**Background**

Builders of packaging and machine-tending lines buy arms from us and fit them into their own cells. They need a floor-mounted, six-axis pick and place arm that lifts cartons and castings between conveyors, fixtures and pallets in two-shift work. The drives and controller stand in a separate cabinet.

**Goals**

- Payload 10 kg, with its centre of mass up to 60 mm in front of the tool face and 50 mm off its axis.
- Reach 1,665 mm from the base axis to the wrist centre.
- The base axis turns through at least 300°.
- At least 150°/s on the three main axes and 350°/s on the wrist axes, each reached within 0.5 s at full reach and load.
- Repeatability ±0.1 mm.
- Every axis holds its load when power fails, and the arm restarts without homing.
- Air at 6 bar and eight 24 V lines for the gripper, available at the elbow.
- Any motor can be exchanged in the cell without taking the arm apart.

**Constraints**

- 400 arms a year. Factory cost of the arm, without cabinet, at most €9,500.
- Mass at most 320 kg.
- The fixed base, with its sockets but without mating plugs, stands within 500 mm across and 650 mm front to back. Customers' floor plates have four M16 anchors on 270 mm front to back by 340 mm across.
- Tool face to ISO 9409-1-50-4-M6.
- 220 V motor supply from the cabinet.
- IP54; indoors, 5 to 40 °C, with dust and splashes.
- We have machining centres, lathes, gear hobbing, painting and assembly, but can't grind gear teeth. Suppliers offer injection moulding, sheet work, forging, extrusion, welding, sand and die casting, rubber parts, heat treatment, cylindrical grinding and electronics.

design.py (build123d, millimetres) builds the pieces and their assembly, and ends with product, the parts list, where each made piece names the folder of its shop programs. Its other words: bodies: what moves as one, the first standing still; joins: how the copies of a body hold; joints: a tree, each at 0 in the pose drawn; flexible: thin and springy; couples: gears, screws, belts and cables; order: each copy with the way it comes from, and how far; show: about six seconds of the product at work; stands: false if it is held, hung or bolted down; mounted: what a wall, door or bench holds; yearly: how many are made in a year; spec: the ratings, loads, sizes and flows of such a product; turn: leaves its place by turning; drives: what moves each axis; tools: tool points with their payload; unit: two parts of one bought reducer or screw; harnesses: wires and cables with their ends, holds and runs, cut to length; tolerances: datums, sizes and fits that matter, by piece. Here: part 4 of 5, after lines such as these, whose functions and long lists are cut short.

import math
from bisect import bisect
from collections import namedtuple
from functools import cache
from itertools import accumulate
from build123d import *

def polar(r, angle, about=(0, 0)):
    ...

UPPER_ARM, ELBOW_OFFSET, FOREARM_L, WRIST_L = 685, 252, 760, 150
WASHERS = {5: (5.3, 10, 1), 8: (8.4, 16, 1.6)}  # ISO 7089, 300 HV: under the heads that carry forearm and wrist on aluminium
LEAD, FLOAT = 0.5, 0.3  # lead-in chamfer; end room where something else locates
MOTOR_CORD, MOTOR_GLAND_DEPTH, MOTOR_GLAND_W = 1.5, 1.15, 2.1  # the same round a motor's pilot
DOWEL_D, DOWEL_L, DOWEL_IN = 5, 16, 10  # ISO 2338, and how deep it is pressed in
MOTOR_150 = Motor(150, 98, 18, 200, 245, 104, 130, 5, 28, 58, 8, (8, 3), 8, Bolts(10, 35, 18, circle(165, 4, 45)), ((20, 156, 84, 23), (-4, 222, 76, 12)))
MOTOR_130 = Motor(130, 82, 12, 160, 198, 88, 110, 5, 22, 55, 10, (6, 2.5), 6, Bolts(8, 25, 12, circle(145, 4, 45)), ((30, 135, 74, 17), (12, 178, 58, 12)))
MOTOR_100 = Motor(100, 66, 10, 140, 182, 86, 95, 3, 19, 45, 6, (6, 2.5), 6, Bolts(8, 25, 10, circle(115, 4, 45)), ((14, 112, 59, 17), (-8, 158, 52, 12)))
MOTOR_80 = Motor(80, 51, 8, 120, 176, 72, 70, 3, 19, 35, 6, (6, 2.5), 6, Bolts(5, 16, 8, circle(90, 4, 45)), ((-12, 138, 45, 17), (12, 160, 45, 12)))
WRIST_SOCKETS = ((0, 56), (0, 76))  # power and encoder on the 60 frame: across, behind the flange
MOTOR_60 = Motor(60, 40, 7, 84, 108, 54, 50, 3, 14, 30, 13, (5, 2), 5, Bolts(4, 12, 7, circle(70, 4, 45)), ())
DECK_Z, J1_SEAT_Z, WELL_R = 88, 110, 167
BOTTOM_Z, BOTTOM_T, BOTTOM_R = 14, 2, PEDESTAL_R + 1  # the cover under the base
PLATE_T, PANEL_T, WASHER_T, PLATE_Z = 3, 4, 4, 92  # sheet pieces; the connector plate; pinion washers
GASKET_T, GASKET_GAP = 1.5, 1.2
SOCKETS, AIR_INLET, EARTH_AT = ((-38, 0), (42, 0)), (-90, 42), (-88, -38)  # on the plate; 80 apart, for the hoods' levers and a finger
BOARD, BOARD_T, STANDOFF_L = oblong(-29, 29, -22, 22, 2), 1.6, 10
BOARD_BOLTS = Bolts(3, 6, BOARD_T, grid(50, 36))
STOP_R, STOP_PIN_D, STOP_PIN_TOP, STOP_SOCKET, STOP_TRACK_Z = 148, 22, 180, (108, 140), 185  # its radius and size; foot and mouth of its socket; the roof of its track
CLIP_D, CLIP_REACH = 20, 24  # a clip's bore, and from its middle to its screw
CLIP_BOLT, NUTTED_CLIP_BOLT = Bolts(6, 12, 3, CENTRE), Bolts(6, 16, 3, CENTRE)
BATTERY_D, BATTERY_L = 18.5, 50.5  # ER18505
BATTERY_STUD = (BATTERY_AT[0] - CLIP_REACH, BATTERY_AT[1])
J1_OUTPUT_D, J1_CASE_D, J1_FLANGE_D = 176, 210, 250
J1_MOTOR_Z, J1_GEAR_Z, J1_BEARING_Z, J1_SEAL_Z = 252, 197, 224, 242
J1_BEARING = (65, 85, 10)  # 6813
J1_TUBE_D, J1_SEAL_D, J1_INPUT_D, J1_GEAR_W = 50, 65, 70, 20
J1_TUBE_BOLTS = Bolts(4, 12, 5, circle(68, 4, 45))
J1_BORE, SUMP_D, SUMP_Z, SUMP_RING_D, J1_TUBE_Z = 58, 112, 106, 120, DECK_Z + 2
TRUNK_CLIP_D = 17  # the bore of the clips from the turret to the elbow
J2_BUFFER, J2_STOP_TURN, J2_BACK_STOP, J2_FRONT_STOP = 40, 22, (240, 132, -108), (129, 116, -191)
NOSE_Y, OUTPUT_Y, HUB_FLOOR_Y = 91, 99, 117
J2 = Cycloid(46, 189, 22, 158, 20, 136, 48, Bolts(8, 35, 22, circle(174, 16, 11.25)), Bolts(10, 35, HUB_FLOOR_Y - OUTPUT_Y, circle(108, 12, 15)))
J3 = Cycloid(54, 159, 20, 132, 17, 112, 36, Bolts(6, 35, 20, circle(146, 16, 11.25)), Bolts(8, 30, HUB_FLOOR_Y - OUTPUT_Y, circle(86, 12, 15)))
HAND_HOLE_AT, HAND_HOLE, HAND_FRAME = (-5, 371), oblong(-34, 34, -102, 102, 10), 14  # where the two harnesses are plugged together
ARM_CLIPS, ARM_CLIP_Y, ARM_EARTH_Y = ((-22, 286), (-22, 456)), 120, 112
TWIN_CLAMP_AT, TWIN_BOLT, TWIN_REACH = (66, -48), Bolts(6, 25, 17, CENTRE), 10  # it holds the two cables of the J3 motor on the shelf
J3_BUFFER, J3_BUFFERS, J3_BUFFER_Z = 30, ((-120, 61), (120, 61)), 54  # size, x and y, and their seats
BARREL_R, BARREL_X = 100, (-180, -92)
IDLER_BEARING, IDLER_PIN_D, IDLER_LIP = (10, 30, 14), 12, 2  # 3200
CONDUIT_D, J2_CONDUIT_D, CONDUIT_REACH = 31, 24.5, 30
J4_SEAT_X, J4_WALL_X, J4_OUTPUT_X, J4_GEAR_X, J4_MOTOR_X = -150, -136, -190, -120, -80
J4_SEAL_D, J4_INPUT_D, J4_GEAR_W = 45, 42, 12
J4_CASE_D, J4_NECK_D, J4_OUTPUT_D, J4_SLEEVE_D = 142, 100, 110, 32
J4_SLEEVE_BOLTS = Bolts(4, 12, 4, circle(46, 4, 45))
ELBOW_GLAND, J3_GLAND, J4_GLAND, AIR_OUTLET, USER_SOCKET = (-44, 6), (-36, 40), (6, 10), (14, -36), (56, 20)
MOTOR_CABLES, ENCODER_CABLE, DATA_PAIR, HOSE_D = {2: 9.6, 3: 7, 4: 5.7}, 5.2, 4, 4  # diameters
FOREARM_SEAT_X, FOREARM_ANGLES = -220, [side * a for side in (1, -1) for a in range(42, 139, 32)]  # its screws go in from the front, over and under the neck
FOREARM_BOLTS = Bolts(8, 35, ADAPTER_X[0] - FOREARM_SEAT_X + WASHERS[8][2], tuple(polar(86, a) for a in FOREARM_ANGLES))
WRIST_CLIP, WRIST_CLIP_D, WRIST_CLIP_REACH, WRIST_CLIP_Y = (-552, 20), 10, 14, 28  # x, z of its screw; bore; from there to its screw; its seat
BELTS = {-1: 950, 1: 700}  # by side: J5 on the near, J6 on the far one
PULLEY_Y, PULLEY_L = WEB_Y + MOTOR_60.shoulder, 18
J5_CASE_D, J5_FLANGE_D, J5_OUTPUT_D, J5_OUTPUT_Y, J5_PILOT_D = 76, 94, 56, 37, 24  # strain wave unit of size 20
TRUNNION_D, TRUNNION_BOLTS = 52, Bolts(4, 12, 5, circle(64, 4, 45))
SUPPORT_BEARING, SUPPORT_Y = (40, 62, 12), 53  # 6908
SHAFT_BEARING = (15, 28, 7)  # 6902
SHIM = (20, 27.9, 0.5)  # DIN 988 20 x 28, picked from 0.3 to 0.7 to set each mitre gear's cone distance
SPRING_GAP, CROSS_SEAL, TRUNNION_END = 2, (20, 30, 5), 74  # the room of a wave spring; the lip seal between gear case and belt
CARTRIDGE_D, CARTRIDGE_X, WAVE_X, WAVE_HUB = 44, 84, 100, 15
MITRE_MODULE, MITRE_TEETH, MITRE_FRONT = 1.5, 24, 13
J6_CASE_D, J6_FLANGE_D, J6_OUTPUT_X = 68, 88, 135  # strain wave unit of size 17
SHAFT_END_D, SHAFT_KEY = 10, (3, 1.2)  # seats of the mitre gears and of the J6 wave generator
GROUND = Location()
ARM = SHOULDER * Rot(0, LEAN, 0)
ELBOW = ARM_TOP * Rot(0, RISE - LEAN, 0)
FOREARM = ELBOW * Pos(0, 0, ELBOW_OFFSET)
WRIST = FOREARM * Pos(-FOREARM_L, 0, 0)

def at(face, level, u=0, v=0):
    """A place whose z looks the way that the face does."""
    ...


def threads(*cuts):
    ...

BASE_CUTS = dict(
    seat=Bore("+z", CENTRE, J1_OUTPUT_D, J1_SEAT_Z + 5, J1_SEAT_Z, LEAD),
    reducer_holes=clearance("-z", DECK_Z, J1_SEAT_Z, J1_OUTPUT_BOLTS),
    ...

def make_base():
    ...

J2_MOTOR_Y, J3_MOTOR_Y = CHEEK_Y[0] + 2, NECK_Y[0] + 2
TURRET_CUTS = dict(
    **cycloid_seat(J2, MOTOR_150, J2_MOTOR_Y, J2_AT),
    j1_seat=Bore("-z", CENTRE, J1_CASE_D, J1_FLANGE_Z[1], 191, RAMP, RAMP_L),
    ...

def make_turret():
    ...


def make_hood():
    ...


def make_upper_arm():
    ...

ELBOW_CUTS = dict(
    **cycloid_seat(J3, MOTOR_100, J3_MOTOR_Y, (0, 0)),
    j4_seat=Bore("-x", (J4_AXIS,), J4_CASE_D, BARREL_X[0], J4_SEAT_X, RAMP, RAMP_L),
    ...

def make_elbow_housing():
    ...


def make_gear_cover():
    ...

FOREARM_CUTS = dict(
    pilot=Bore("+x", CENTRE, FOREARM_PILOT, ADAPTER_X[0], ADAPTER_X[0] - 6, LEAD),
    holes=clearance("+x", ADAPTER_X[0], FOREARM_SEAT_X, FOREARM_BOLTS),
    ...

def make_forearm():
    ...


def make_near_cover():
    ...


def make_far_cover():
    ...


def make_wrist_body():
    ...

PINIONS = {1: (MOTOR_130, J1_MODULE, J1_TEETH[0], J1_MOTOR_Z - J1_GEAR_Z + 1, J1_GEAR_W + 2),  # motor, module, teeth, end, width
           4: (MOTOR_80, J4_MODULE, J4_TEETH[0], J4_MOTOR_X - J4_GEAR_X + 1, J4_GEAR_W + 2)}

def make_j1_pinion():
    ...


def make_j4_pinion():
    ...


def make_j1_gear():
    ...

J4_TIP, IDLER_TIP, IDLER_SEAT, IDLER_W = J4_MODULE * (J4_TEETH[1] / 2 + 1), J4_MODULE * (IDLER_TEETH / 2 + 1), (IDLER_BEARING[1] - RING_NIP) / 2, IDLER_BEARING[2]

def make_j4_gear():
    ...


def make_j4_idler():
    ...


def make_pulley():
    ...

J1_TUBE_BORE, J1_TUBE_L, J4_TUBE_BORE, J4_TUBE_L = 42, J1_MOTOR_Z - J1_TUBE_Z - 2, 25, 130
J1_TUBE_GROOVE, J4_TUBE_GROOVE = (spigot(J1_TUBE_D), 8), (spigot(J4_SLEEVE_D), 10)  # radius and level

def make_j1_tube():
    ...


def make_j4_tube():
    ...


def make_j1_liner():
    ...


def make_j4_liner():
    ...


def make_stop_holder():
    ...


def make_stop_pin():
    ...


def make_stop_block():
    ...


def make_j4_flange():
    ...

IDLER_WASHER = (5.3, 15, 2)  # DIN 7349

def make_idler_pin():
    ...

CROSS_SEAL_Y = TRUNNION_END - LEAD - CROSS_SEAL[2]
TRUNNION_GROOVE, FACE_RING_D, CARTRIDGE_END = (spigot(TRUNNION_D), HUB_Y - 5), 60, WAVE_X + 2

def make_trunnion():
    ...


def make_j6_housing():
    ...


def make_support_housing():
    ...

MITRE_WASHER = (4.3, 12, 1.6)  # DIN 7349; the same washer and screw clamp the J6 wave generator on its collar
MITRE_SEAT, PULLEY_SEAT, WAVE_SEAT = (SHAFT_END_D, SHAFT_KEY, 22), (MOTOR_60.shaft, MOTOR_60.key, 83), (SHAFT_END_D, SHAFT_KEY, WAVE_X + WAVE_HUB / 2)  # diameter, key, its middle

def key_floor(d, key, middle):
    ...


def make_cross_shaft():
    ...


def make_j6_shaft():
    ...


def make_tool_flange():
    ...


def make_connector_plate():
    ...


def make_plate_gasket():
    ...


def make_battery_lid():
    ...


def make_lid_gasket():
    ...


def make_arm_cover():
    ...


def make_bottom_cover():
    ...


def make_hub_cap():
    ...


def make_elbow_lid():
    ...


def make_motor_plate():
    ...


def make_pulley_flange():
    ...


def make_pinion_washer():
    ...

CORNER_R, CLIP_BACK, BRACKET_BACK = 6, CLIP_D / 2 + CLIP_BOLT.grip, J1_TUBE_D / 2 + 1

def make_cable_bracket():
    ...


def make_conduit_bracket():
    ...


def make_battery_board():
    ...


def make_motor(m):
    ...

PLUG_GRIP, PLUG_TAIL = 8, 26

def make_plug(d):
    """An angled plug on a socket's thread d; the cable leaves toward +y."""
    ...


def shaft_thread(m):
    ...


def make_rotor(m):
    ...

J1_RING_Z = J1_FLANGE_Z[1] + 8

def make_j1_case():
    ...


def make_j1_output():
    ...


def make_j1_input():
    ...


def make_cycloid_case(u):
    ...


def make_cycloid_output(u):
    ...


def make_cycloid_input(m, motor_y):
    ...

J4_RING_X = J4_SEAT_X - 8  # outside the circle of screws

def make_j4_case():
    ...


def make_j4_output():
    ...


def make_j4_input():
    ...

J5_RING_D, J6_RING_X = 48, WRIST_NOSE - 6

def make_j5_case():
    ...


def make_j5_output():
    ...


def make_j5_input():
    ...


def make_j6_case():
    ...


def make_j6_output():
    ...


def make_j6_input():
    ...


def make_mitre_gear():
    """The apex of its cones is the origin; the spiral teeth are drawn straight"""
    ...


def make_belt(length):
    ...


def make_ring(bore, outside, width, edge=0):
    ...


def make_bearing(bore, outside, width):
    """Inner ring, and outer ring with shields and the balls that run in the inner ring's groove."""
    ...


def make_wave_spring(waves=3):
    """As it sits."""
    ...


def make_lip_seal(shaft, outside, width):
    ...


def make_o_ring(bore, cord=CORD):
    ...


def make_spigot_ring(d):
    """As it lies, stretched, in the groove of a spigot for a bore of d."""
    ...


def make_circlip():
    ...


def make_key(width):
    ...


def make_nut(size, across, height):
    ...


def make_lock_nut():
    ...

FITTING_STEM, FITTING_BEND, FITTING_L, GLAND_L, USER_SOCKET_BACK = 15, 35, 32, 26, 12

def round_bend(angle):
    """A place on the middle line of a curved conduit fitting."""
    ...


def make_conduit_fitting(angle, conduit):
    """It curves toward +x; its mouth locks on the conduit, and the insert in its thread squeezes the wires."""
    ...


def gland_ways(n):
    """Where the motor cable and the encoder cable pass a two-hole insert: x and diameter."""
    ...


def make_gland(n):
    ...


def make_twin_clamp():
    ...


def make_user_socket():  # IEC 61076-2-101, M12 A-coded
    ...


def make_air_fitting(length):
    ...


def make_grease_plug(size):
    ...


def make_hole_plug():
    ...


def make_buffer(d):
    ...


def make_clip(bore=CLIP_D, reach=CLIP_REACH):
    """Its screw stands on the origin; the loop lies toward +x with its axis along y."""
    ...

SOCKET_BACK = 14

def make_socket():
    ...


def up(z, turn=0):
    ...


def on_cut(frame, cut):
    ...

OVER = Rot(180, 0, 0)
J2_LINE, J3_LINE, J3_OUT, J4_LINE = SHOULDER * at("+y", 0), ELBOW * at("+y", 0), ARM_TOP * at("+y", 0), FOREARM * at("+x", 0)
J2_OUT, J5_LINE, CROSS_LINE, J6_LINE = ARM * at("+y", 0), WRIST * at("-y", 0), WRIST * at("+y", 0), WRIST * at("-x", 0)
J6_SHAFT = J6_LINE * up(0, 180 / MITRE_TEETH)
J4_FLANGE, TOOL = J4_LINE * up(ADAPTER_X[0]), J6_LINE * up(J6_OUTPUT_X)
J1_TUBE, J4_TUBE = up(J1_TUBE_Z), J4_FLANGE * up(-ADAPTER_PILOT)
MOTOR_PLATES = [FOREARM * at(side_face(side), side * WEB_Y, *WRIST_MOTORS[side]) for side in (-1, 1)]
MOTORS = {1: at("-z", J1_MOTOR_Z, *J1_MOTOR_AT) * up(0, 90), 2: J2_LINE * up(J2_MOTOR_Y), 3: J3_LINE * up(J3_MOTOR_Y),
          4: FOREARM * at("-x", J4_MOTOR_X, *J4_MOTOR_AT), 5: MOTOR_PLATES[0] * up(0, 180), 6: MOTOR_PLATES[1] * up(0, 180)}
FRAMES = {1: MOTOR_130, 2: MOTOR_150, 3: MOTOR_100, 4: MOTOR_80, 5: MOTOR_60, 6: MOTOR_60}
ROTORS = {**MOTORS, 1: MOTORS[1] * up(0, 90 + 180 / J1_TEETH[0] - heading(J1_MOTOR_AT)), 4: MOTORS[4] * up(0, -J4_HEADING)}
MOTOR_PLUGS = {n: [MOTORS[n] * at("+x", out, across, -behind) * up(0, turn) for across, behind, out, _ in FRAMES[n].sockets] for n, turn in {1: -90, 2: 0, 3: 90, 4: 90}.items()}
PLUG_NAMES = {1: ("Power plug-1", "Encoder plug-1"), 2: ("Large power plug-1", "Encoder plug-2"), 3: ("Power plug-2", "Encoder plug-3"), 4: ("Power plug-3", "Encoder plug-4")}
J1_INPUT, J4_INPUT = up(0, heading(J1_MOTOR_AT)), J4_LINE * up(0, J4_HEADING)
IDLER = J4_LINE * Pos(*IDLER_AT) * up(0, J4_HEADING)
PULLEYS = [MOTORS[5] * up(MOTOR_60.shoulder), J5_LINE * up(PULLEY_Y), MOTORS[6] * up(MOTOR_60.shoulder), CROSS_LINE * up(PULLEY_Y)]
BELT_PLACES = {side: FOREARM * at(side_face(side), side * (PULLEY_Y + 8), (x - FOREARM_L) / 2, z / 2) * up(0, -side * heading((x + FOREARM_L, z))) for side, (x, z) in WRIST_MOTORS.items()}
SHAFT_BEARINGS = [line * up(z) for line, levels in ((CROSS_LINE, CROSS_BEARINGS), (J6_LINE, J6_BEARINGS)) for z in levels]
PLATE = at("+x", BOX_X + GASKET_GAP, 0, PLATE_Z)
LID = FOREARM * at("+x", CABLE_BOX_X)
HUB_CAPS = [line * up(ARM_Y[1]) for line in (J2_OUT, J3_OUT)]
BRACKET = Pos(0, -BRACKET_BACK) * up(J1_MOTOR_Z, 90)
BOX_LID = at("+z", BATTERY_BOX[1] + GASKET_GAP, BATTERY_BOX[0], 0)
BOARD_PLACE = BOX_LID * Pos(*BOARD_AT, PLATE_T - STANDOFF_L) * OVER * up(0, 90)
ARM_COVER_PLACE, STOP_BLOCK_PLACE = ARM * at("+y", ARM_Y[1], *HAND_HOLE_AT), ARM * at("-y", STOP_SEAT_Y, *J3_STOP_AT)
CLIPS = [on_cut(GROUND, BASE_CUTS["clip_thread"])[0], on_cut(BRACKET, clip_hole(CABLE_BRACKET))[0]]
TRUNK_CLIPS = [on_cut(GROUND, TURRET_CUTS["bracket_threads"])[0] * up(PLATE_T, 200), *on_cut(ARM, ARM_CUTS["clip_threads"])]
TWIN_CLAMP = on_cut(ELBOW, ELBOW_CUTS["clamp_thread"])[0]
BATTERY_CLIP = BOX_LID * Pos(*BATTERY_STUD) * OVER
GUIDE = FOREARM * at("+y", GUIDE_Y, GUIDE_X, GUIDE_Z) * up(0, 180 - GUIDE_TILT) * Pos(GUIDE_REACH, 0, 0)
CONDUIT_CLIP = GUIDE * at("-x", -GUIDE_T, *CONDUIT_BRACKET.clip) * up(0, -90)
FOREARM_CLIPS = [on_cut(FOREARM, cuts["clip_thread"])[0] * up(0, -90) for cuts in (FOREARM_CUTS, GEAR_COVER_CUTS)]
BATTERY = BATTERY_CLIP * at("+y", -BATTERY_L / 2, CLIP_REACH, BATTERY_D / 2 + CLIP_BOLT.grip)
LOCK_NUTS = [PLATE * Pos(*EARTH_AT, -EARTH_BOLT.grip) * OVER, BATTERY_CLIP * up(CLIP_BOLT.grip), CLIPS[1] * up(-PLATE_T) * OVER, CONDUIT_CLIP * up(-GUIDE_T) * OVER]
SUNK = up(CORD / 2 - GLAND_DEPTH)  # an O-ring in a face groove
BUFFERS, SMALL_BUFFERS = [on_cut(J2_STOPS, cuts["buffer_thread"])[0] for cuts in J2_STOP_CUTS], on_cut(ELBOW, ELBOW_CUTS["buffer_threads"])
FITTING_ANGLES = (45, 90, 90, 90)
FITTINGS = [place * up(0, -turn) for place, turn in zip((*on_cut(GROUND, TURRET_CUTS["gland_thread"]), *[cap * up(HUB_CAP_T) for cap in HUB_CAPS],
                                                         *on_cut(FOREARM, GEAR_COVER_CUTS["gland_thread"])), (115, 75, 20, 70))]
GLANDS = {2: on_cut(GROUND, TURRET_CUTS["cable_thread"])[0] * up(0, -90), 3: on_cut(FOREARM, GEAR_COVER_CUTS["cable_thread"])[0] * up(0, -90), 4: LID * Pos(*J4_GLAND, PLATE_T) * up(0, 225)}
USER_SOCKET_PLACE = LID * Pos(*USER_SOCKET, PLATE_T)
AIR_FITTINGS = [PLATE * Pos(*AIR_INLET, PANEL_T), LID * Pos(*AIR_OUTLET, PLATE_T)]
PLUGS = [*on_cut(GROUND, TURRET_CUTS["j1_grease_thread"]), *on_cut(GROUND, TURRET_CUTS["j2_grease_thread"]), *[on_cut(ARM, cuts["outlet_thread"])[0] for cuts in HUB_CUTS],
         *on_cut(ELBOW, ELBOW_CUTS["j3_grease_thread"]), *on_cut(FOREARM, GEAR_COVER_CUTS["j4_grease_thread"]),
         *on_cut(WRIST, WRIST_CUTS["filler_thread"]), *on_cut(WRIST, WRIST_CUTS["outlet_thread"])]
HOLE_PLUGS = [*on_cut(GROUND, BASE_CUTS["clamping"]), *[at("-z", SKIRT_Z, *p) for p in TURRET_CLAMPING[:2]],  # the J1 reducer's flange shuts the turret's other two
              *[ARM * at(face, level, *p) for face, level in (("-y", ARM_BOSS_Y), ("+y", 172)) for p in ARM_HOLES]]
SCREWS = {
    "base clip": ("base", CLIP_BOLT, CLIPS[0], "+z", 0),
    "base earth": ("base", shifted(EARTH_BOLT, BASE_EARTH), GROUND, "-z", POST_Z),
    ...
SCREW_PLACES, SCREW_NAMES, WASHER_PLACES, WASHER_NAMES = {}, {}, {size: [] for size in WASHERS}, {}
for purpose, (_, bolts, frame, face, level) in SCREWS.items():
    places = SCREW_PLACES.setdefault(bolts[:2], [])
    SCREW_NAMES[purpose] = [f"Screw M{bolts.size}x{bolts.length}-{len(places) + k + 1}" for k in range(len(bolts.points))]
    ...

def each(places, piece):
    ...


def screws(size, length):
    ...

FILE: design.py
if __name__ == "__main__":
    j1_bearing, idler_bearing, support_bearing, shaft_bearing = (make_bearing(*size) for size in (J1_BEARING, IDLER_BEARING, SUPPORT_BEARING, SHAFT_BEARING))
    assembly = Compound(children=[
        GROUND * make_base(),  # Base-1
        up(BOTTOM_Z - BOTTOM_T) * make_bottom_cover(),  # Bottom cover-1
        *each(HOLE_PLUGS, make_hole_plug()),  # Hole plug
        PLATE * up(-(GASKET_T + GASKET_GAP) / 2) * make_plate_gasket(),  # Plate gasket-1
        PLATE * make_connector_plate(),  # Connector plate-1
        PLATE * Pos(*SOCKETS[0], PANEL_T) * make_socket(),  # Power socket-1
        PLATE * Pos(*SOCKETS[1], PANEL_T) * make_socket(),  # Signal socket-1
        PLATE * Pos(*EARTH_AT, PANEL_T) * OVER * make_ring(0, 6, 16),  # Earth stud-1
        BOX_LID * up(-(GASKET_T + GASKET_GAP) / 2) * make_lid_gasket(),  # Lid gasket-1
        BOX_LID * make_battery_lid(),  # Battery lid-1
        BOX_LID * Pos(*BATTERY_STUD, PLATE_T) * OVER * make_ring(0, 6, 16),  # Clip stud-1
        *each(LOCK_NUTS, make_lock_nut()),  # Lock nut
        *each([BOARD_PLACE * Pos(*p, -STANDOFF_L) for p in BOARD_BOLTS.points], make_ring(3, 4.2, STANDOFF_L)),  # Standoff
        BOARD_PLACE * make_battery_board(),  # Battery board-1
        BATTERY * make_ring(0, BATTERY_D, BATTERY_L, 1),  # Battery-1
        BATTERY_CLIP * make_clip(BATTERY_D),  # Battery clip-1
        AIR_FITTINGS[0] * make_air_fitting(56),  # Air inlet-1
        AIR_FITTINGS[1] * make_air_fitting(20),  # Air outlet-1
        *each([place * up(-t) * OVER for place, t in zip(AIR_FITTINGS, (PANEL_T, PLATE_T))], make_nut(14, 17, 4)),  # Air fitting nut
        *each(CLIPS, make_clip()),  # Clip
        *each(TRUNK_CLIPS, make_clip(TRUNK_CLIP_D)),  # Trunk clip
        TWIN_CLAMP * make_twin_clamp(),  # Twin clamp-1
        GROUND * make_stop_holder(),  # Stop holder-1
        Pos(0, STOP_R) * make_stop_pin(),  # Stop pin-1
        *each(BUFFERS, make_buffer(J2_BUFFER)),  # Buffer
        *each(SMALL_BUFFERS, make_buffer(J3_BUFFER)),  # Small buffer
        STOP_BLOCK_PLACE * make_stop_block(),  # Stop block-1
        up(J1_SEAT_Z) * OVER * SUNK * make_o_ring(SUMP_RING_D),  # Sump O-ring-1
        GROUND * make_j1_output(),  # J1 reducer carrier-1
        GROUND * make_j1_case(),  # J1 reducer case-1
        J1_INPUT * make_j1_input(),  # J1 reducer input-1
        up(J1_RING_Z) * make_spigot_ring(J1_CASE_D),  # J1 O-ring-1
        J1_TUBE * make_j1_tube(),  # J1 tube-1
        *each([J1_TUBE * up(-J1_TUBE_BOLTS.grip), J1_TUBE * up(J1_TUBE_L) * OVER], make_j1_liner()),  # J1 liner
        J1_TUBE * up(J1_TUBE_GROOVE[1]) * make_spigot_ring(J1_TUBE_D),  # J1 tube O-ring-1
        J1_INPUT * up(J1_GEAR_Z) * make_j1_gear(),  # J1 gear-1
        up(J1_BEARING_Z) * j1_bearing[0],  # J1 bearing inner-1
        up(J1_BEARING_Z) * j1_bearing[1],  # J1 bearing outer-1
        up(J1_SEAL_Z + 8) * OVER * make_lip_seal(J1_TUBE_D, J1_SEAL_D, 8),  # J1 seal-1
        GROUND * make_turret(),  # Turret-1
        GROUND * make_hood(),  # Hood-1
        BRACKET * make_cable_bracket(),  # Cable bracket-1
        MOTORS[1] * make_motor(MOTOR_130),  # J1 motor-1
        ROTORS[1] * make_rotor(MOTOR_130),  # J1 rotor-1
        ROTORS[1] * make_j1_pinion(),  # J1 pinion-1
        *each([ROTORS[k] * up(PINIONS[k][3]) for k in PINIONS], make_pinion_washer()),  # Pinion washer
        MOTORS[2] * make_motor(MOTOR_150),  # J2 motor-1
        ROTORS[2] * make_rotor(MOTOR_150),  # J2 rotor-1
        ROTORS[2] * make_cycloid_input(MOTOR_150, J2_MOTOR_Y),  # J2 reducer input-1
        J2_LINE * make_cycloid_case(J2),  # J2 reducer case-1
        J2_OUT * make_cycloid_output(J2),  # J2 reducer carrier-1
        J2_LINE * up(J2.seat - 8) * make_spigot_ring(J2.case_d),  # J2 O-ring-1
        *each([face * SUNK for face in (J2_OUT * up(OUTPUT_Y), J3_OUT * up(OUTPUT_Y), J4_LINE * up(J4_OUTPUT_X) * OVER)], make_o_ring(FACE_RING_D)),  # Hub O-ring
        ARM * make_upper_arm(),  # Upper arm-1
        *each(HUB_CAPS, make_hub_cap()),  # Hub cap
        ARM_COVER_PLACE * make_arm_cover(),  # Arm cover-1
        FITTINGS[0] * make_conduit_fitting(FITTING_ANGLES[0], J2_CONDUIT_D),  # Turret conduit fitting-1
        FITTINGS[1] * make_conduit_fitting(FITTING_ANGLES[1], J2_CONDUIT_D),  # Shoulder conduit fitting-1
        *each(FITTINGS[2:], make_conduit_fitting(FITTING_ANGLES[2], CONDUIT_D)),  # Conduit fitting
        *each([cap * OVER for cap in HUB_CAPS], make_nut(32, 38, 5)),  # Conduit nut
        GLANDS[2] * make_gland(2),  # Turret gland-1
        GLANDS[3] * make_gland(3),  # Elbow gland-1
        GLANDS[4] * make_gland(4),  # Lid gland-1
        LID * Pos(*J4_GLAND) * OVER * make_nut(25, 29, 4),  # Gland nut-1
        USER_SOCKET_PLACE * make_user_socket(),  # User socket-1
        LID * Pos(*USER_SOCKET) * OVER * make_nut(16, 19, 4),  # Socket nut-1
        *each(PLUGS, make_grease_plug(10)),  # Grease plug
        *each(on_cut(GROUND, TURRET_CUTS["j1_filler_thread"]) + on_cut(GROUND, BASE_CUTS["drain_thread"]), make_grease_plug(16)),  # Filler plug
        MOTORS[3] * make_motor(MOTOR_100),  # J3 motor-1
        ROTORS[3] * make_rotor(MOTOR_100),  # J3 rotor-1
        ROTORS[3] * make_cycloid_input(MOTOR_100, J3_MOTOR_Y),  # J3 reducer input-1
        J3_LINE * make_cycloid_case(J3),  # J3 reducer case-1
        J3_OUT * make_cycloid_output(J3),  # J3 reducer carrier-1
        J3_LINE * up(J3.seat - 8) * make_spigot_ring(J3.case_d),  # J3 O-ring-1
        ELBOW * make_elbow_housing(),  # Elbow housing-1
        *each([place * up(-DOWEL_IN) for place in on_cut(ELBOW, ELBOW_CUTS["dowels"]) + on_cut(FOREARM, FOREARM_CUTS["dowel"])], make_ring(0, DOWEL_D, DOWEL_L, LEAD)),  # Dowel
        FOREARM * make_gear_cover(),  # Gear cover-1
        GUIDE * make_conduit_bracket(),  # Conduit bracket-1
        CONDUIT_CLIP * make_clip(CONDUIT_D, CONDUIT_REACH),  # Conduit clip-1
        LID * make_elbow_lid(),  # Elbow lid-1
        MOTORS[4] * make_motor(MOTOR_80),  # J4 motor-1
        ROTORS[4] * make_rotor(MOTOR_80),  # J4 rotor-1
        MOTORS[1] * up(MOTOR_CORD / 2) * make_o_ring(MOTOR_130.pilot, MOTOR_CORD),  # J1 motor O-ring-1
        MOTORS[2] * up(MOTOR_CORD / 2) * make_o_ring(MOTOR_150.pilot, MOTOR_CORD),  # J2 motor O-ring-1
        MOTORS[3] * up(MOTOR_CORD / 2) * make_o_ring(MOTOR_100.pilot, MOTOR_CORD),  # J3 motor O-ring-1
        MOTORS[4] * up(MOTOR_CORD / 2) * make_o_ring(MOTOR_80.pilot, MOTOR_CORD),  # J4 motor O-ring-1
        MOTOR_PLUGS[2][0] * make_plug(23),  # Large power plug-1
        *each([MOTOR_PLUGS[n][0] for n in (1, 3, 4)], make_plug(17)),  # Power plug
        *each([MOTOR_PLUGS[n][1] for n in PLUG_NAMES], make_plug(12)),  # Encoder plug
        ROTORS[4] * make_j4_pinion(),  # J4 pinion-1
        J4_INPUT * up(J4_GEAR_X) * make_j4_gear(),  # J4 gear-1
        IDLER * make_idler_pin(),  # Idler pin-1
        IDLER * up(J4_GEAR_X) * make_j4_idler(),  # J4 idler-1
        IDLER * up(J4_GEAR_X) * idler_bearing[0],  # Idler bearing inner-1
        IDLER * up(J4_GEAR_X) * idler_bearing[1],  # Idler bearing outer-1
        IDLER * up(J4_GEAR_X + IDLER_W) * make_ring(*IDLER_WASHER),  # Idler washer-1
        IDLER * up(J4_GEAR_X + IDLER_W) * make_circlip(),  # Idler circlip-1
        J4_LINE * make_j4_case(),  # J4 reducer case-1
        J4_LINE * make_j4_output(),  # J4 reducer output-1
        J4_INPUT * make_j4_input(),  # J4 wave generator-1
        J4_LINE * up(J4_RING_X) * make_spigot_ring(J4_CASE_D),  # J4 O-ring-1
        J4_LINE * up(BARREL_X[1] + 7) * OVER * make_lip_seal(J4_SLEEVE_D, J4_SEAL_D, 7),  # J4 seal-1
        J4_FLANGE * make_j4_flange(),  # J4 flange-1
        J4_TUBE * make_j4_tube(),  # J4 tube-1
        *each([J4_TUBE * up(-J4_SLEEVE_BOLTS.grip), J4_TUBE * up(J4_TUBE_L) * OVER], make_j4_liner()),  # J4 liner
        J4_TUBE * up(J4_TUBE_GROOVE[1]) * make_spigot_ring(J4_SLEEVE_D),  # J4 tube O-ring-1
        FOREARM * make_forearm(),  # Forearm-1
        *each(FOREARM_CLIPS, make_clip(WRIST_CLIP_D, WRIST_CLIP_REACH)),  # Forearm clip
        FOREARM * make_near_cover(),  # Near cover-1
        FOREARM * make_far_cover(),  # Far cover-1
        *each(MOTOR_PLATES, make_motor_plate()),  # Motor plate
        *each([MOTORS[5], MOTORS[6]], make_motor(MOTOR_60)),  # Wrist motor
        *each([ROTORS[5], ROTORS[6]], make_rotor(MOTOR_60)),  # Wrist rotor
        *each(PULLEYS, make_pulley()),  # Pulley
        *each([place * up(PULLEY_L) for place in PULLEYS], make_pulley_flange()),  # Pulley flange
        BELT_PLACES[-1] * make_belt(BELTS[-1]),  # J5 belt-1
        BELT_PLACES[1] * make_belt(BELTS[1]),  # J6 belt-1
        J5_LINE * make_j5_case(),  # J5 reducer case-1
        J5_LINE * make_j5_output(),  # J5 reducer output-1
        J5_LINE * make_j5_input(),  # J5 wave generator-1
        J5_LINE * up(J5_OUTPUT_Y) * OVER * SUNK * make_o_ring(J5_RING_D),  # J5 O-ring-1
        WRIST * make_wrist_body(),  # Wrist body-1
        CROSS_LINE * make_trunnion(),  # Trunnion-1
        CROSS_LINE * up(TRUNNION_GROOVE[1]) * make_spigot_ring(TRUNNION_D),  # Trunnion O-ring-1
        CROSS_LINE * make_support_housing(),  # Support housing-1
        CROSS_LINE * up(SUPPORT_Y) * support_bearing[0],  # Support bearing inner-1
        CROSS_LINE * up(SUPPORT_Y) * support_bearing[1],  # Support bearing outer-1
        CROSS_LINE * make_cross_shaft(),  # Cross shaft-1
        J6_LINE * make_j6_housing(),  # J6 housing-1
        CROSS_LINE * up(CROSS_SEAL_Y + CROSS_SEAL[2]) * OVER * make_lip_seal(*CROSS_SEAL),  # Cross shaft seal-1
        J6_SHAFT * make_j6_shaft(),  # J6 shaft-1
        *each(SHAFT_BEARINGS, shaft_bearing[0]),  # Shaft bearing inner
        *each(SHAFT_BEARINGS, shaft_bearing[1]),  # Shaft bearing outer
        *each([place * up(SHAFT_BEARING[2]) for place in SHAFT_BEARINGS[::2]], make_ring(*SHIM)),  # Shim
        *each([place * up(-SPRING_GAP) for place in SHAFT_BEARINGS[1::2]], make_wave_spring()),  # Wave spring
        *each([CROSS_LINE, J6_SHAFT], make_mitre_gear()),  # Mitre gear

        *each([line * up(MITRE_FRONT - MITRE_WASHER[2]) for line in (CROSS_LINE, J6_SHAFT)] + [J6_SHAFT * up(WAVE_X + WAVE_HUB)], make_ring(*MITRE_WASHER)),  # Mitre washer
        *each([line * key_floor(*seat).location for line, seat in ((CROSS_LINE, MITRE_SEAT), (J6_SHAFT, MITRE_SEAT), (J6_SHAFT, WAVE_SEAT))], make_key(SHAFT_KEY[0])),  # Small key
        CROSS_LINE * key_floor(*PULLEY_SEAT).location * make_key(MOTOR_60.key[0]),  # Pulley key-1
        J6_LINE * make_j6_case(),  # J6 reducer case-1
        J6_LINE * up(J6_RING_X) * make_spigot_ring(J6_CASE_D),  # J6 O-ring-1
        J6_LINE * make_j6_output(),  # J6 reducer output-1
        J6_SHAFT * make_j6_input(),  # J6 wave generator-1
        TOOL * make_tool_flange(),  # Tool flange-1
        *each(WASHER_PLACES[5], make_ring(*WASHERS[5])),  # Washer M5
        *each(WASHER_PLACES[8], make_ring(*WASHERS[8])),  # Washer M8
        *screws(3, 6),  # Screw M3x6
        *screws(4, 10),  # Screw M4x10
        *screws(4, 12),  # Screw M4x12
        *screws(4, 14),  # Screw M4x14
        *screws(4, 20),  # Screw M4x20
        *screws(5, 10),  # Screw M5x10
        *screws(5, 12),  # Screw M5x12
        *screws(5, 14),  # Screw M5x14
        *screws(5, 16),  # Screw M5x16
        *screws(5, 20),  # Screw M5x20
        *screws(5, 25),  # Screw M5x25
        *screws(6, 12),  # Screw M6x12
        *screws(6, 16),  # Screw M6x16
        *screws(6, 20),  # Screw M6x20
        *screws(6, 25),  # Screw M6x25
        *screws(6, 35),  # Screw M6x35
        *screws(8, 25),  # Screw M8x25
        *screws(8, 30),  # Screw M8x30
        *screws(8, 35),  # Screw M8x35
        *screws(10, 35),  # Screw M10x35
        *screws(10, 40),  # Screw M10x40
        *screws(12, 40),  # Screw M12x40
    ])


# ================================================================ the product
def spot(place, *local):
    return [round(v, 3) for v in (place * Pos(*local or (0, 0, 0))).position]


def way(place, *local):
    return [round(v, 6) for v in (place * Pos(*local or (0, 0, 1))).position - place.position]


def made(name, material, finish):
    return {name: {"folder": name.lower().replace(" ", "_"), "material": material, "finish": finish}}


def bought(what, finish, grams, material="steel", tapped_holes=()):
    return {"bought": what, "finish": finish, "material": material, "grams": grams, **({"threads": tapped_holes} if tapped_holes else {})}


def thread(male, d, pitch, length):
    return [{"male": male, "d": d, "pitch": pitch, "from": [0, 0, 0], "to": [0, 0, length]}]


def servo(name, m, rating, grams):
    what = f"AC servo motor 220 V {rating}, frame {m.frame}, with 24 V spring brake, 17-bit absolute encoder and shaft seal"
    sockets = [{"male": True, "d": d, "pitch": 1, "from": [out, across, -behind], "to": [out - PLUG_GRIP, across, -behind]} for across, behind, out, d in m.sockets]
    return {f"{name} motor": bought(what, BLACK, round(0.75 * grams), tapped_holes=sockets),
            f"{name} rotor": bought(what, "steel", round(0.25 * grams), tapped_holes=threads(shaft_thread(m)))}


def put(names, place=GROUND, sign=1, travel=80):
    return {"put": names.split(", "), "from": way(place, 0, 0, sign), "travel": travel}


def first(names):
    return {"put": names.split(", ")}


def fasten(purpose, travel=10):
    _, bolts, frame, face, _ = SCREWS[purpose]
    return {"put": SCREW_NAMES[purpose], "from": way(frame * at(face, 0)), "travel": bolts.length + travel}


def fasten_on_washers(purpose, travel):
    return [{**fasten(purpose, travel), "put": WASHER_NAMES[purpose]}, fasten(purpose, travel)]


def group(name, *steps):
    return {"group": name, "steps": list(steps)}


def hinge(name, on, moves, place, limits=None):
    return {"name": name, "type": "hinge", "on": on, "moves": moves, "at": spot(place), "axis": way(place), **({"range": limits} if limits else {})}


def lined_tube(n, line):
    return group(f"J{n} tube", first(f"J{n} tube-1"), put(f"J{n} liner-1", line, -1, 100), put(f"J{n} liner-2", line, 1, 100), put(f"J{n} tube O-ring-1", line, 1, 170))


def forearm_screws():
    """Each washer and screw is brought in sideways, behind the forearm's box."""
    return [{"put": [name], "path": [way(FOREARM, -travel, 0, 0), way(FOREARM, 0, *polar(60, angle))]}
            for names, travel in ((WASHER_NAMES, 10), (SCREW_NAMES, FOREARM_BOLTS.length)) for name, angle in zip(names["forearm"], FOREARM_ANGLES)]


def cycloid_steps(n, line):
    return [group(f"J{n} reducer", first(f"J{n} reducer case-1, J{n} reducer carrier-1"), put(f"J{n} O-ring-1", line, -1, 30), put(f"Hub O-ring-{n - 1}", line)),
            put(f"@J{n} reducer", line), fasten(f"J{n} case", 30)]


def motor_steps(n, *steps):
    return [group(f"J{n} drive", first(f"J{n} motor-1, J{n} rotor-1"), put(f"J{n} motor O-ring-1", MOTORS[n]), *steps), put(f"@J{n} drive", MOTORS[n], -1, 180),
            fasten(f"J{n} motor", FRAMES[n].length)]


def plug_in(n):
    return put(", ".join(PLUG_NAMES[n]), MOTOR_PLUGS[n][0], 1, 20)


def wrist_motor_steps(n):
    k = n - 4
    return [group(f"J{n} drive", first(f"Wrist motor-{k}, Wrist rotor-{k}"), put(f"Motor plate-{k}", MOTORS[n]), fasten(f"J{n} motor", 100)),
            put(f"@J{n} drive", MOTORS[n], 1, 140), fasten(f"J{n} plate", 20), put(f"Pulley-{2 * k - 1}, Pulley-{2 * k}", MOTORS[n]), put(f"J{n} belt-1", MOTORS[n]),
            put(f"Pulley flange-{2 * k - 1}, Pulley flange-{2 * k}", MOTORS[n]), fasten(f"pulley {2 * k - 1}"), fasten(f"pulley {2 * k}")]


def mitre_steps(k, housing, shaft, keys, line, *more):
    bearing = lambda n: f"Shaft bearing inner-{n}, Shaft bearing outer-{n}"
    return [group(f"mitre shaft {k}", first(housing), put(f"Shim-{k}", line, -1), put(bearing(2 * k - 1), line, -1), put(f"Wave spring-{k}", line),
                  group(f"shaft {k}", first(shaft), put(bearing(2 * k), line, -1), put(keys, line * at("+x", 0), 1, 20)), put(f"@shaft {k}", line, 1, 100),
                  put(f"Mitre gear-{k}", line, -1), put(f"Mitre washer-{k}", line, -1), fasten(f"mitre {k}"), *more), put(f"@mitre shaft {k}", line, 1, 130)]


def cap_steps(k):
    return [group(f"hub cap {k}", first(f"Hub cap-{k}"), put(FITTING_NAMES[k], J2_LINE), put(f"Conduit nut-{k}", J2_LINE, -1)), put(f"@hub cap {k}", J2_LINE), fasten(f"J{k + 1} cap")]


ORANGE, BLACK = "#e36f2d paint", "#1d1e20 paint"
RV1 = "hollow cycloidal reducer RV-100C class, 36.75:1, 980 N m, open through its middle, with angular-contact main bearings and lip seal"
RV2 = "cycloidal reducer RV-100N class, 102.17:1, 1000 N m, with input gear, angular-contact main bearings and lip seal"
RV3 = "cycloidal reducer RV-42N class, 105:1, 412 N m, with input gear, angular-contact main bearings and lip seal"
WAVE4 = "hollow-shaft strain wave reducer size 32, 30:1, with crossed roller bearing, sealed"
WAVE5 = "input-shaft strain wave reducer size 20, 80:1, with crossed roller bearing and a pilot on its output, sealed"
WAVE6 = "strain wave reducer size 17, 50:1, with crossed roller bearing, sealed"

FITTING_NAMES = ("Turret conduit fitting-1", "Shoulder conduit fitting-1", "Conduit fitting-1", "Conduit fitting-2")
PLUGGED = {"Base": range(1, 7), "Turret": range(7, 9), "Upper arm": range(9, 17)}
PLUGS_IN = {casting: ", ".join(f"Hole plug-{k}" for k in copies) for casting, copies in PLUGGED.items()}
BODIES = {
    "base": "Base-1",
    "turret": "Turret-1, Hood-1, J1 reducer case-1, J1 O-ring-1, J1 bearing outer-1, J1 seal-1, Buffer-1, Buffer-2, Cable bracket-1, Clip-2, J1 motor-1, J2 motor-1, J2 reducer case-1, "
              "J2 O-ring-1, Turret conduit fitting-1, Turret gland-1, Grease plug-1, Grease plug-2, Filler plug-1, Lock nut-3, Trunk clip-1, "
              "J1 motor O-ring-1, J2 motor O-ring-1, Power plug-1, Large power plug-1, Encoder plug-1, Encoder plug-2, " + PLUGS_IN["Turret"],
    "upper arm": "Upper arm-1, J2 reducer carrier-1, J3 reducer carrier-1, Hub O-ring-1, Hub O-ring-2, Hub cap-1, Hub cap-2, Shoulder conduit fitting-1, Conduit fitting-1, Conduit nut-1, "
                 "Conduit nut-2, Stop block-1, Arm cover-1, Trunk clip-2, Trunk clip-3, Grease plug-3, Grease plug-4, " + PLUGS_IN["Upper arm"],
    "elbow": "Elbow housing-1, J3 motor-1, J3 reducer case-1, J3 O-ring-1, Dowel-1, Dowel-2, Gear cover-1, Elbow lid-1, J4 motor-1, J4 reducer case-1, J4 O-ring-1, J4 seal-1, "
             "Conduit bracket-1, Conduit clip-1, Conduit fitting-2, Elbow gland-1, Lid gland-1, Gland nut-1, Air outlet-1, Air fitting nut-2, Grease plug-5, Grease plug-6, "
             "Grease plug-7, Lock nut-4, J3 motor O-ring-1, J4 motor O-ring-1, Power plug-2, Power plug-3, Encoder plug-3, Encoder plug-4, "
             "Idler pin-1, Idler bearing inner-1, Idler washer-1, Small buffer-1, Small buffer-2, Twin clamp-1, Forearm clip-2, User socket-1, Socket nut-1",
    "forearm": "Forearm-1, Forearm clip-1, J4 reducer output-1, J4 flange-1, J4 tube-1, Near cover-1, Far cover-1, Motor plate-1, Motor plate-2, Wrist motor-1, Wrist motor-2, J5 belt-1, J6 belt-1, "
               "J5 reducer case-1, Support housing-1, Support bearing outer-1, Hub O-ring-3, J4 tube O-ring-1, J4 liner-1, J4 liner-2, Dowel-3",
    "wrist": "Wrist body-1, J5 reducer output-1, Trunnion-1, Support bearing inner-1, J6 housing-1, J6 reducer case-1, Shaft bearing outer-1, Shaft bearing outer-2, "
             "Shaft bearing outer-3, Shaft bearing outer-4, J5 O-ring-1, Trunnion O-ring-1, J6 O-ring-1, Cross shaft seal-1, Shim-1, Shim-2, Wave spring-1, Wave spring-2, "
             "Grease plug-8, Grease plug-9",
    "flange": "Tool flange-1, J6 reducer output-1",
    "J1 input": "J1 reducer input-1, J1 gear-1, J1 bearing inner-1",
    "J1 rotor": "J1 rotor-1, J1 pinion-1, Pinion washer-1",
    "J2 rotor": "J2 rotor-1, J2 reducer input-1",
    "J3 rotor": "J3 rotor-1, J3 reducer input-1",
    "J4 input": "J4 wave generator-1, J4 gear-1",
    "J4 idler": "J4 idler-1, Idler bearing outer-1, Idler circlip-1",
    "J4 rotor": "J4 rotor-1, J4 pinion-1, Pinion washer-2",
    "J5 input": "J5 wave generator-1, Pulley-2, Pulley flange-2",
    "J5 rotor": "Wrist rotor-1, Pulley-1, Pulley flange-1",
    "J6 input": "J6 wave generator-1, J6 shaft-1, Mitre gear-2, Mitre washer-2, Mitre washer-3, Small key-2, Small key-3, Shaft bearing inner-3, Shaft bearing inner-4",
    "cross shaft": "Cross shaft-1, Mitre gear-1, Mitre washer-1, Small key-1, Pulley key-1, Pulley-4, Pulley flange-4, Shaft bearing inner-1, Shaft bearing inner-2",
    "J6 rotor": "Wrist rotor-2, Pulley-3, Pulley flange-3",
}

# Wiring
# The cabinet is left out. It feeds, through the two sockets on the base:
#   220 V three-phase from one servo driver an axis (J1 9 A, J2 13 A, J3 7 A, J4 4 A, J5 and J6 1.6 A), and 24 V for each brake (0.3 to 1 A): power socket;
#   5 V, 0.15 A, one serial pair and the screen of each encoder, and eight 24 V lines for the user's valves and sensors: signal socket.
# Its breaker and the drivers' current limits protect the wires. Plate, base, upper arm, elbow, forearm and each motor are earthed from the power socket's leading contact.
# The stop buttons on cabinet and pendant open the drivers' contactor and the 24 V, so all six spring brakes close.
# 3.6 V from the cell under the battery lid goes through the battery board to each encoder. Two 4 mm hoses side by side take 6 bar to the elbow.
# J1 and J4 twist the wires, which lie greased in a loose braid between two clips; acetal liners keep them off the steel tubes. Nothing there is over 4 mm thick,
# which bears 500 degrees a metre: an encoder has a screened data pair and two twisted pairs of single wires. Outside the castings all is in conduit or a PUR sheath.
# J2 and J3 are crossed by free loops of conduit, which leave the hubs square to the axes and bend; an insert in each fitting clamps the wires.
MOTOR_WIRES = {1: (1.5, 9, 0.9), 2: (2.5, 13, 1), 3: (1, 7, 0.8), 4: (0.5, 4, 0.4), 5: (0.5, 1.6, 0.3), 6: (0.5, 1.6, 0.3)}  # mm2, motor amps, brake amps
USER_CORES = [(f"USER{k + 1}", colour, 0.5) for k, colour in enumerate(("white", "brown", "green", "yellow", "grey", "pink", "blue", "red"))]
LONG_FEEDS = [f"ENC{volts}V{n}" for n in (3, 4, 5, 6) for volts in (5, 0)]  # the supplies of the four far encoders have thicker wire
ENCODER_ENDS = {n: f"s{n}" if n > 1 else "e1" for n in MOTORS}  # of the base harness
GLAND_NAMES = {2: "Turret gland-1", 3: "Elbow gland-1", 4: "Lid gland-1"}
INLINE = {"p3": (-17, 14), "p4": (17, 14), "p5": (-17, -14), "p6": (17, -14), "s3": (-17, 0), "s4": (17, 0), "s5": (0, 14), "s6": (0, -14), "io": (0, 0), "air": (32, 0),
          "bond": (-32, 0)}
INLINE_LEADS = {**dict.fromkeys(INLINE, 65), "io": 62, "air": 80, "bond": 72}
J2_LEAD_PLUG = GLANDS[2] * Pos(-14, 0, -64)
TRUNK_BACK, WRIST_CLIP_BACK = (d / 2 + CLIP_BOLT.grip for d in (TRUNK_CLIP_D, WRIST_CLIP_D))
COUPLING = ARM * Pos(ARM_CLIPS[0][0] + CLIP_REACH, ARM_CLIP_Y + TRUNK_BACK, HAND_HOLE_AT[1])


def motor_cores(n):
    """Net, colour, mm2 and amps, in the order of the plug's pins."""
    mm2, amps, brake = MOTOR_WIRES[n]
    return [(f"U{n}", "brown", mm2, amps), (f"V{n}", "black", mm2, amps), (f"W{n}", "grey", mm2, amps), ("PE", "green-yellow", mm2, 0),
            (f"BRAKE{n}+", "orange", 0.25, brake), (f"BRAKE{n}-", "blue", 0.25, brake)]


def supply_cores(n):
    return [(f"ENC5V{n}", "brown", 0.15), (f"ENC0V{n}", "white", 0.15), ("VBAT", "red", 0.001), ("GND", "black", 0.001)]


def data_cores(n):
    return [(f"SDP{n}", "green", 0.01), (f"SDN{n}", "yellow", 0.01), (f"SCREEN{n}", "clear", 0)]  # the last is the screen's drain wire


def pins(end, count=6, start=1):
    return [f"{end}.{start + k}" for k in range(count)]


def flex_wires(n, sources, end):
    return [[net, source, pin, f"{mm2} mm2 PTFE flex 600 V {colour}", amps] for (net, colour, mm2, amps), source, pin in zip(motor_cores(n), sources, pins(end))]


def power_pins(n):
    return [*pins("power", 3, 6 * n - 5), "pe.1", *pins("power", 2, 6 * n - 1)]


def fine_wires(cores, sources, ends):
    return [[net, source, end, f"AWG{22 if net in LONG_FEEDS else 26} PTFE flex {colour}", amps] for (net, colour, amps), source, end in zip(cores, sources, ends)]


def encoder_feed(n, end):
    """An encoder's supply, and the cores of its data pair as far as the sheath's end in the base."""
    return (fine_wires(supply_cores(n), pins("signal", 2, 5 * n - 4) + pins("backup", 2, 2 * n - 1), pins(end))
            + fine_wires(data_cores(n), pins("signal", 3, 5 * n - 2), pins("bare", 3, 3 * n - 2)))


def cable(kind, d, cores, start, end, start_pin=1, end_pin=1):
    return {"kind": kind, "d": d, "from": start, "to": end, "cores": [[net, str(start_pin + k), str(end_pin + k), colour, amps] for k, (net, colour, amps) in enumerate(cores)]}


def data_pair(n, start, end, start_pin=5):
    return cable("2x0.14 screened twisted pair robot cable", DATA_PAIR, data_cores(n), start, end, start_pin, 5)


def encoder_cable(n):
    return cable("7x0.14 screened twisted pair robot cable", ENCODER_CABLE, supply_cores(n) + data_cores(n), f"s{n}", f"e{n}")


def motor_cable(n):
    cores = [(net, f"{colour} {mm2} mm2", amps) for net, colour, mm2, amps in motor_cores(n)]
    return cable(f"4x{MOTOR_WIRES[n][0]}+2x0.25 PUR robot cable 600 V", MOTOR_CABLES[n], cores, f"t{n}", f"m{n}")


def hoses(start, end):
    return [{"kind": "PU hose 4/2.5", "d": HOSE_D, "from": start, "to": end} for _ in range(2)]


def earth_ring(purpose, *out):
    _, bolts, frame, face, level = SCREWS[purpose]
    seat = frame * at(face, level, *bolts.points[0])
    return {"on": SCREW_NAMES[purpose][0], "by": "ring M5", "at": spot(seat), "out": way(frame, *out), "row": way(seat)}


def motor_plugs(n):
    place, out = MOTORS[n], way(MOTORS[n], 1, 0, 0)
    if n > 4:
        return {f"{end}{n}": {"on": f"Wrist motor-{n - 4}", "by": by, "at": spot(place, MOTOR_60.frame / 2 + 1, across, -behind), "out": out, "row": way(place, 0, 1, 0),
                              "keyed": "by lead length and label"} for end, by, (across, behind) in zip("me", ("Mini-Fit 2x3", "Micro-Fit 2x4"), WRIST_SOCKETS)}
    ends = {}
    for k, (end, count, socket, (*_, d)) in enumerate(zip("me", (6, 8), MOTOR_PLUGS[n], FRAMES[n].sockets)):
        ends[f"{end}{n}"] = {"on": f"J{n} motor-1", "drawn": PLUG_NAMES[n][k], "by": f"M{d} {count}", "at": spot(socket, 0, PLUG_TAIL, d / 2 + 3), "out": way(socket, 0, 1, 0),
                             "fitted_in_place": True}
    if n in GLANDS:
        ends[f"t{n}"] = {"by": "strip", "body": "turret" if n == 2 else "elbow", "at": spot(GLANDS[n], gland_ways(n)[0][0], 0, -16), "along": way(GLANDS[n])}
    return ends


def inline_plugs(side, mate):
    by = {"p": "Mini-Fit 2x3", "s": "Micro-Fit 2x4", "i": "Micro-Fit 2x5", "b": "Mini-Fit 2x1", "a": "fitting"}  # the hoses' push-in unions are not drawn
    return {end: {"body": "upper arm", "by": by[end[0]], "at": spot(COUPLING, *where, 0), "out": way(COUPLING, 0, 0, side), "row": way(COUPLING, 1, 0, 0), "fitted_in_place": True,
                  "keyed": "by label", "mates": f"{mate}.{end}"} for end, where in INLINE.items()}


def lead_plug(side, mate):
    return {"body": "turret", "by": "Micro-Fit 2x4", "at": spot(J2_LEAD_PLUG), "out": [0, 0, side], "row": [1, 0, 0], "fitted_in_place": True, "mates": f"{mate}.s2"}


def clipped(name, place, reach=CLIP_REACH, back=CLIP_BACK):
    return {"by": name, "at": spot(place, reach, 0, back), "along": way(place, 0, 1, 0)}


def gripped(name, place, level, x=0):
    return {"by": name, "at": spot(place, x, 0, level), "along": way(place)}


def fitting_holds(k):
    """Where a conduit fitting holds the conduit, and where its insert holds the wires."""
    name, place = FITTING_NAMES[k - 1], FITTINGS[k - 1]
    return {f"f{k}": gripped(name, place * round_bend(FITTING_ANGLES[k - 1]), FITTING_L - 10), f"i{k}": gripped(name, place, 0)}


def through_fitting(k):
    angle = FITTING_ANGLES[k - 1]
    return sleeved(f"i{k}", round(FITTING_STEM + FITTING_BEND * math.radians(angle) + FITTING_L - 10), spot(FITTINGS[k - 1] * round_bend(angle / 2)), f"f{k}")


def only(table, *names):
    return {name: table[name] for name in names}


def gland_holds(n):
    return {f"g{end}{n}": gripped(GLAND_NAMES[n], GLANDS[n], 12, x) for end, (x, _) in zip("me", gland_ways(n))}


def breakout(place, where, along):
    return {"at": spot(place, *where), "along": way(place, *along)}


def sleeved(*via):
    return {"via": list(via), "cover": "braid"}


HARNESSES = [
    {"name": "Base", "after": "@hub cap 2",
     "ends": {
         **{end: {"on": "Connector plate-1", "drawn": f"{name} socket-1", "by": "heavy-duty 41", "amps": amps, "at": spot(PLATE, *centre, PANEL_T - SOCKET_BACK), "out": [-1, 0, 0],
                  "fitted_in_place": True, "keyed": "coding pins"} for end, name, amps, centre in zip(("power", "signal"), ("Power", "Signal"), (16, 10), SOCKETS)},
         "pe": {"by": "splice", "at": [235, -38, 70], "along": [1, 0, 0.5]},
         "bare": {"by": "strip", "at": [240, 42, 76], "along": [1, 0, 0.6]},
         "earth": {"on": "Earth stud-1", "by": "ring M6", "at": spot(PLATE, *EARTH_AT, 0), "out": [0, 0, 1], "row": [-1, 0, 0]},
         "base_earth": earth_ring("base earth", 1, 0, 0), "arm_earth": earth_ring("arm earth", -1, 0, 0),
         "backup": {"board": "Battery board-1", "ref": "J3"},
         "air_in": {"on": "Air inlet-1", "by": "fitting", "at": spot(AIR_FITTINGS[0], 0, 0, -16), "out": [-1, 0, 0]},
         **motor_plugs(1), **only(motor_plugs(2), "m2", "t2"), "s2": lead_plug(-1, "J2 encoder lead"), **inline_plugs(-1, "Arm")},
     "holds": {
         "fan": breakout(GROUND, (150, 20, 38), (1, -0.2, 0)),
         "base": clipped("Clip-1", CLIPS[0]),
         "turret": clipped("Clip-2", CLIPS[1]),
         "split": breakout(GROUND, (4, -63, 442), (0.55, -1, -0.35)),
         "fork": breakout(GROUND, (-16, -100, 335), (-0.1, -0.2, -1)),
         **only(gland_holds(2), "gm2"),
         "deck": clipped("Trunk clip-1", TRUNK_CLIPS[0], back=TRUNK_BACK),
         **fitting_holds(1), **fitting_holds(2),
         "low": clipped("Trunk clip-2", TRUNK_CLIPS[1], back=TRUNK_BACK),
         "plugs": breakout(COUPLING, (0, 0, -68), (0, 0, 1))},
     "runs": [
         ["power", 65, "pe"], ["pe", 120, "fan"], ["pe", 100, "earth"], ["fan", 170, [205, -15, 24], [225, -60, 30], "base_earth"], ["signal", 60, "bare"], ["bare", 110, "fan"],
         ["air_in", 225, "fan"],
         {"via": ["bare", 260, [265, 95, 95], [225, 90, 135], "backup"], "cover": "twisted"},  # long enough to lay the battery lid aside
         sleeved("fan", 345, [100, 32, 42], [66, 0, 45], [90, -70, 43], [80, -125, 39], [35, -150, 34], "base"),  # its loop lets the connector plate come out 90 mm
         sleeved("base", 472, [0, -50, 28], [0, -10, 44], [0, 4, 85], [0, 0, 200], "turret"),
         sleeved("turret", 81, [-3, -34, 444], "split"), sleeved("split", 97, "m1"), ["split", 62, "e1"], sleeved("split", 131, "fork"),
         sleeved("fork", 165, [-55, -100, 298], "t2"), ["t2", 28, "gm2"], ["gm2", 114, "m2"], ["fork", 140, [-52, -76, 284], "s2"],
         sleeved("fork", 95, "deck"), sleeved("deck", 305, [-52, 0, 266], [-35, 55, 264], [30, 92, 262], [58, 135, 262], "i1"), through_fitting(1), through_fitting(2),
         {"via": ["f1", 800, [43, 360, 360], [77, 448, 453], [96, 446, 580], [50, 351, 653], [-38, 261, 620], "f2"], "cover": "conduit 18"},
         sleeved("i2", 310, spot(ARM, 0, 140, 60), "low"), ["low", 17, "plugs"], ["plugs", 65, "arm_earth"], *[["plugs", free, end] for end, free in INLINE_LEADS.items()]],
     "wires": [
         *[["PE", "pe.1", end, "2.5 mm2 PTFE flex green-yellow"] for end in ("power.41", "earth.1", "base_earth.1")],
         *[["PE", "pe.1", end, "1 mm2 PTFE flex green-yellow"] for end in ("arm_earth.1", "bond.1", "bond.2")],
         *[wire for n, end in zip(MOTORS, ("m1", "t2", "p3", "p4", "p5", "p6")) for wire in flex_wires(n, power_pins(n), end) + encoder_feed(n, ENCODER_ENDS[n])],
         *fine_wires(USER_CORES, pins("signal", 8, 33), pins("io", 8))],
     "cables": [*[data_pair(n, "bare", end, 3 * n - 2) for n, end in ENCODER_ENDS.items()], motor_cable(2), *hoses("air_in", "air")]},
    {"name": "J2 encoder lead", "after": "@hub cap 2",
     "ends": {"s2": lead_plug(1, "Base"), **only(motor_plugs(2), "e2")},
     "holds": only(gland_holds(2), "ge2"),
     "runs": [["s2", 70, "ge2"], ["ge2", 200, "e2"]],
     "cables": [encoder_cable(2)]},
    {"name": "Arm", "after": "@hub cap 2",
     "ends": {
         "air_out": {"on": "Air outlet-1", "by": "fitting", "at": spot(AIR_FITTINGS[1], 0, 0, -16), "out": way(LID, 0, 0, -1)},
         "user": {"on": "Elbow lid-1", "drawn": "User socket-1", "by": "M12 8", "at": spot(USER_SOCKET_PLACE, 0, 0, -USER_SOCKET_BACK), "out": way(LID, 0, 0, -1), "fitted_in_place": True},
         "elbow_earth": earth_ring("elbow earth", 0, -1, 0), "forearm_earth": earth_ring("forearm earth", -1, 0, 0),
         **{end: plug for n in (3, 4, 5, 6) for end, plug in motor_plugs(n).items()}, **inline_plugs(1, "Base")},
     "holds": {
         "plugs": breakout(COUPLING, (0, 0, 68), (0, 0, 1)),
         "high": clipped("Trunk clip-3", TRUNK_CLIPS[2], back=TRUNK_BACK),
         **fitting_holds(3), **fitting_holds(4),
         "guide": clipped("Conduit clip-1", CONDUIT_CLIP, CONDUIT_REACH, CONDUIT_D / 2 + CLIP_BOLT.grip),
         "box": breakout(FOREARM, (ELBOW_GLAND[0], 92, ELBOW_GLAND[1]), (0, 1, 0)),
         **gland_holds(3), **{name: {**hold, "after": "@lid"} for name, hold in gland_holds(4).items()},
         **{name: clipped("Twin clamp-1", TWIN_CLAMP, side * TWIN_REACH, TWIN_BOLT.grip / 2) for name, side in (("cm3", 1), ("ce3", -1))},
         **{name: clipped(f"Forearm clip-{k + 1}", FOREARM_CLIPS[k], WRIST_CLIP_REACH, WRIST_CLIP_BACK) for k, name in enumerate(("fore", "aft"))},
         "y6": breakout(FOREARM, (WRIST_CLIP[0] - 18, WRIST_CLIP_Y - WRIST_CLIP_BACK, WRIST_CLIP[1] - WRIST_CLIP_REACH), (-1, 0, 0)),
         "y5": breakout(FOREARM, (-450, -42, 4), (1, 0, 0))},
     "runs": [
         *[[end, free, "plugs"] for end, free in INLINE_LEADS.items()], ["plugs", 17, "high"], sleeved("high", 257, spot(ARM, 0, 140, UPPER_ARM - 60), "i3"), through_fitting(3),
         {"via": ["f3", 755, *[spot(ELBOW, *p) for p in ((175, 263, 2), (212, 375, 10), (117, 435, 45), (12, 382, 83), (-66, 298, 133))], "guide"], "cover": "conduit 23"},
         {"via": ["guide", 465, *[spot(FOREARM, *p) for p in ((-173, 252, 36), (-175, 248, 113), (-135, 229, 175), (-67, 197, 185), (-20, 168, 134))], "f4"], "cover": "conduit 23"},
         through_fitting(4), ["i4", 17, "box"], ["box", 125, "air_out"], ["box", 90, spot(FOREARM, -52, 66, 22), "user"], ["box", 95, "elbow_earth"],
         sleeved("box", 80, "t3"), ["t3", 28, "gm3"], ["gm3", 205, spot(ELBOW, 25, 40, 116), "cm3"], ["cm3", 150, "m3"],
         ["box", 110, "ge3"], ["ge3", 180, spot(ELBOW, 15, 28, 118), "ce3"], ["ce3", 180, "e3"],
         sleeved("box", 105, "t4"), ["t4", 28, "gm4"], ["gm4", 93, "m4"], ["box", 110, "ge4"], ["ge4", 130, "e4"],
         sleeved("box", 48, "aft"), sleeved("aft", 548, spot(FOREARM, -85, 0, 0), spot(FOREARM, -210, 0, 0), "fore"), ["y6", 70, "forearm_earth"],
         sleeved("fore", 18, "y6"), sleeved("y6", 120, spot(FOREARM, -590, 12, 28), "m6"), ["y6", 145, spot(FOREARM, -598, 2, 28), "e6"],
         sleeved("y6", 225, spot(FOREARM, -602, -12, 6), spot(FOREARM, -565, -42, 4), "y5"), sleeved("y5", 90, "m5"), ["y5", 105, "e5"]],
     "wires": [
         *[wire for n, end in ((3, "t3"), (4, "t4"), (5, "m5"), (6, "m6")) for wire in flex_wires(n, pins(f"p{n}"), end)],
         *[["PE", source, end, "1 mm2 PTFE flex green-yellow"] for source, end in zip(pins("bond"), ("elbow_earth.1", "forearm_earth.1"))],
         *[wire for n in (5, 6) for wire in fine_wires(supply_cores(n), pins(f"s{n}"), pins(f"e{n}"))], *fine_wires(USER_CORES, pins("io", 8), pins("user", 8))],
     "cables": [encoder_cable(3), encoder_cable(4), *[data_pair(n, f"s{n}", f"e{n}") for n in (5, 6)], motor_cable(3), motor_cable(4), *hoses("air", "air_out")]},
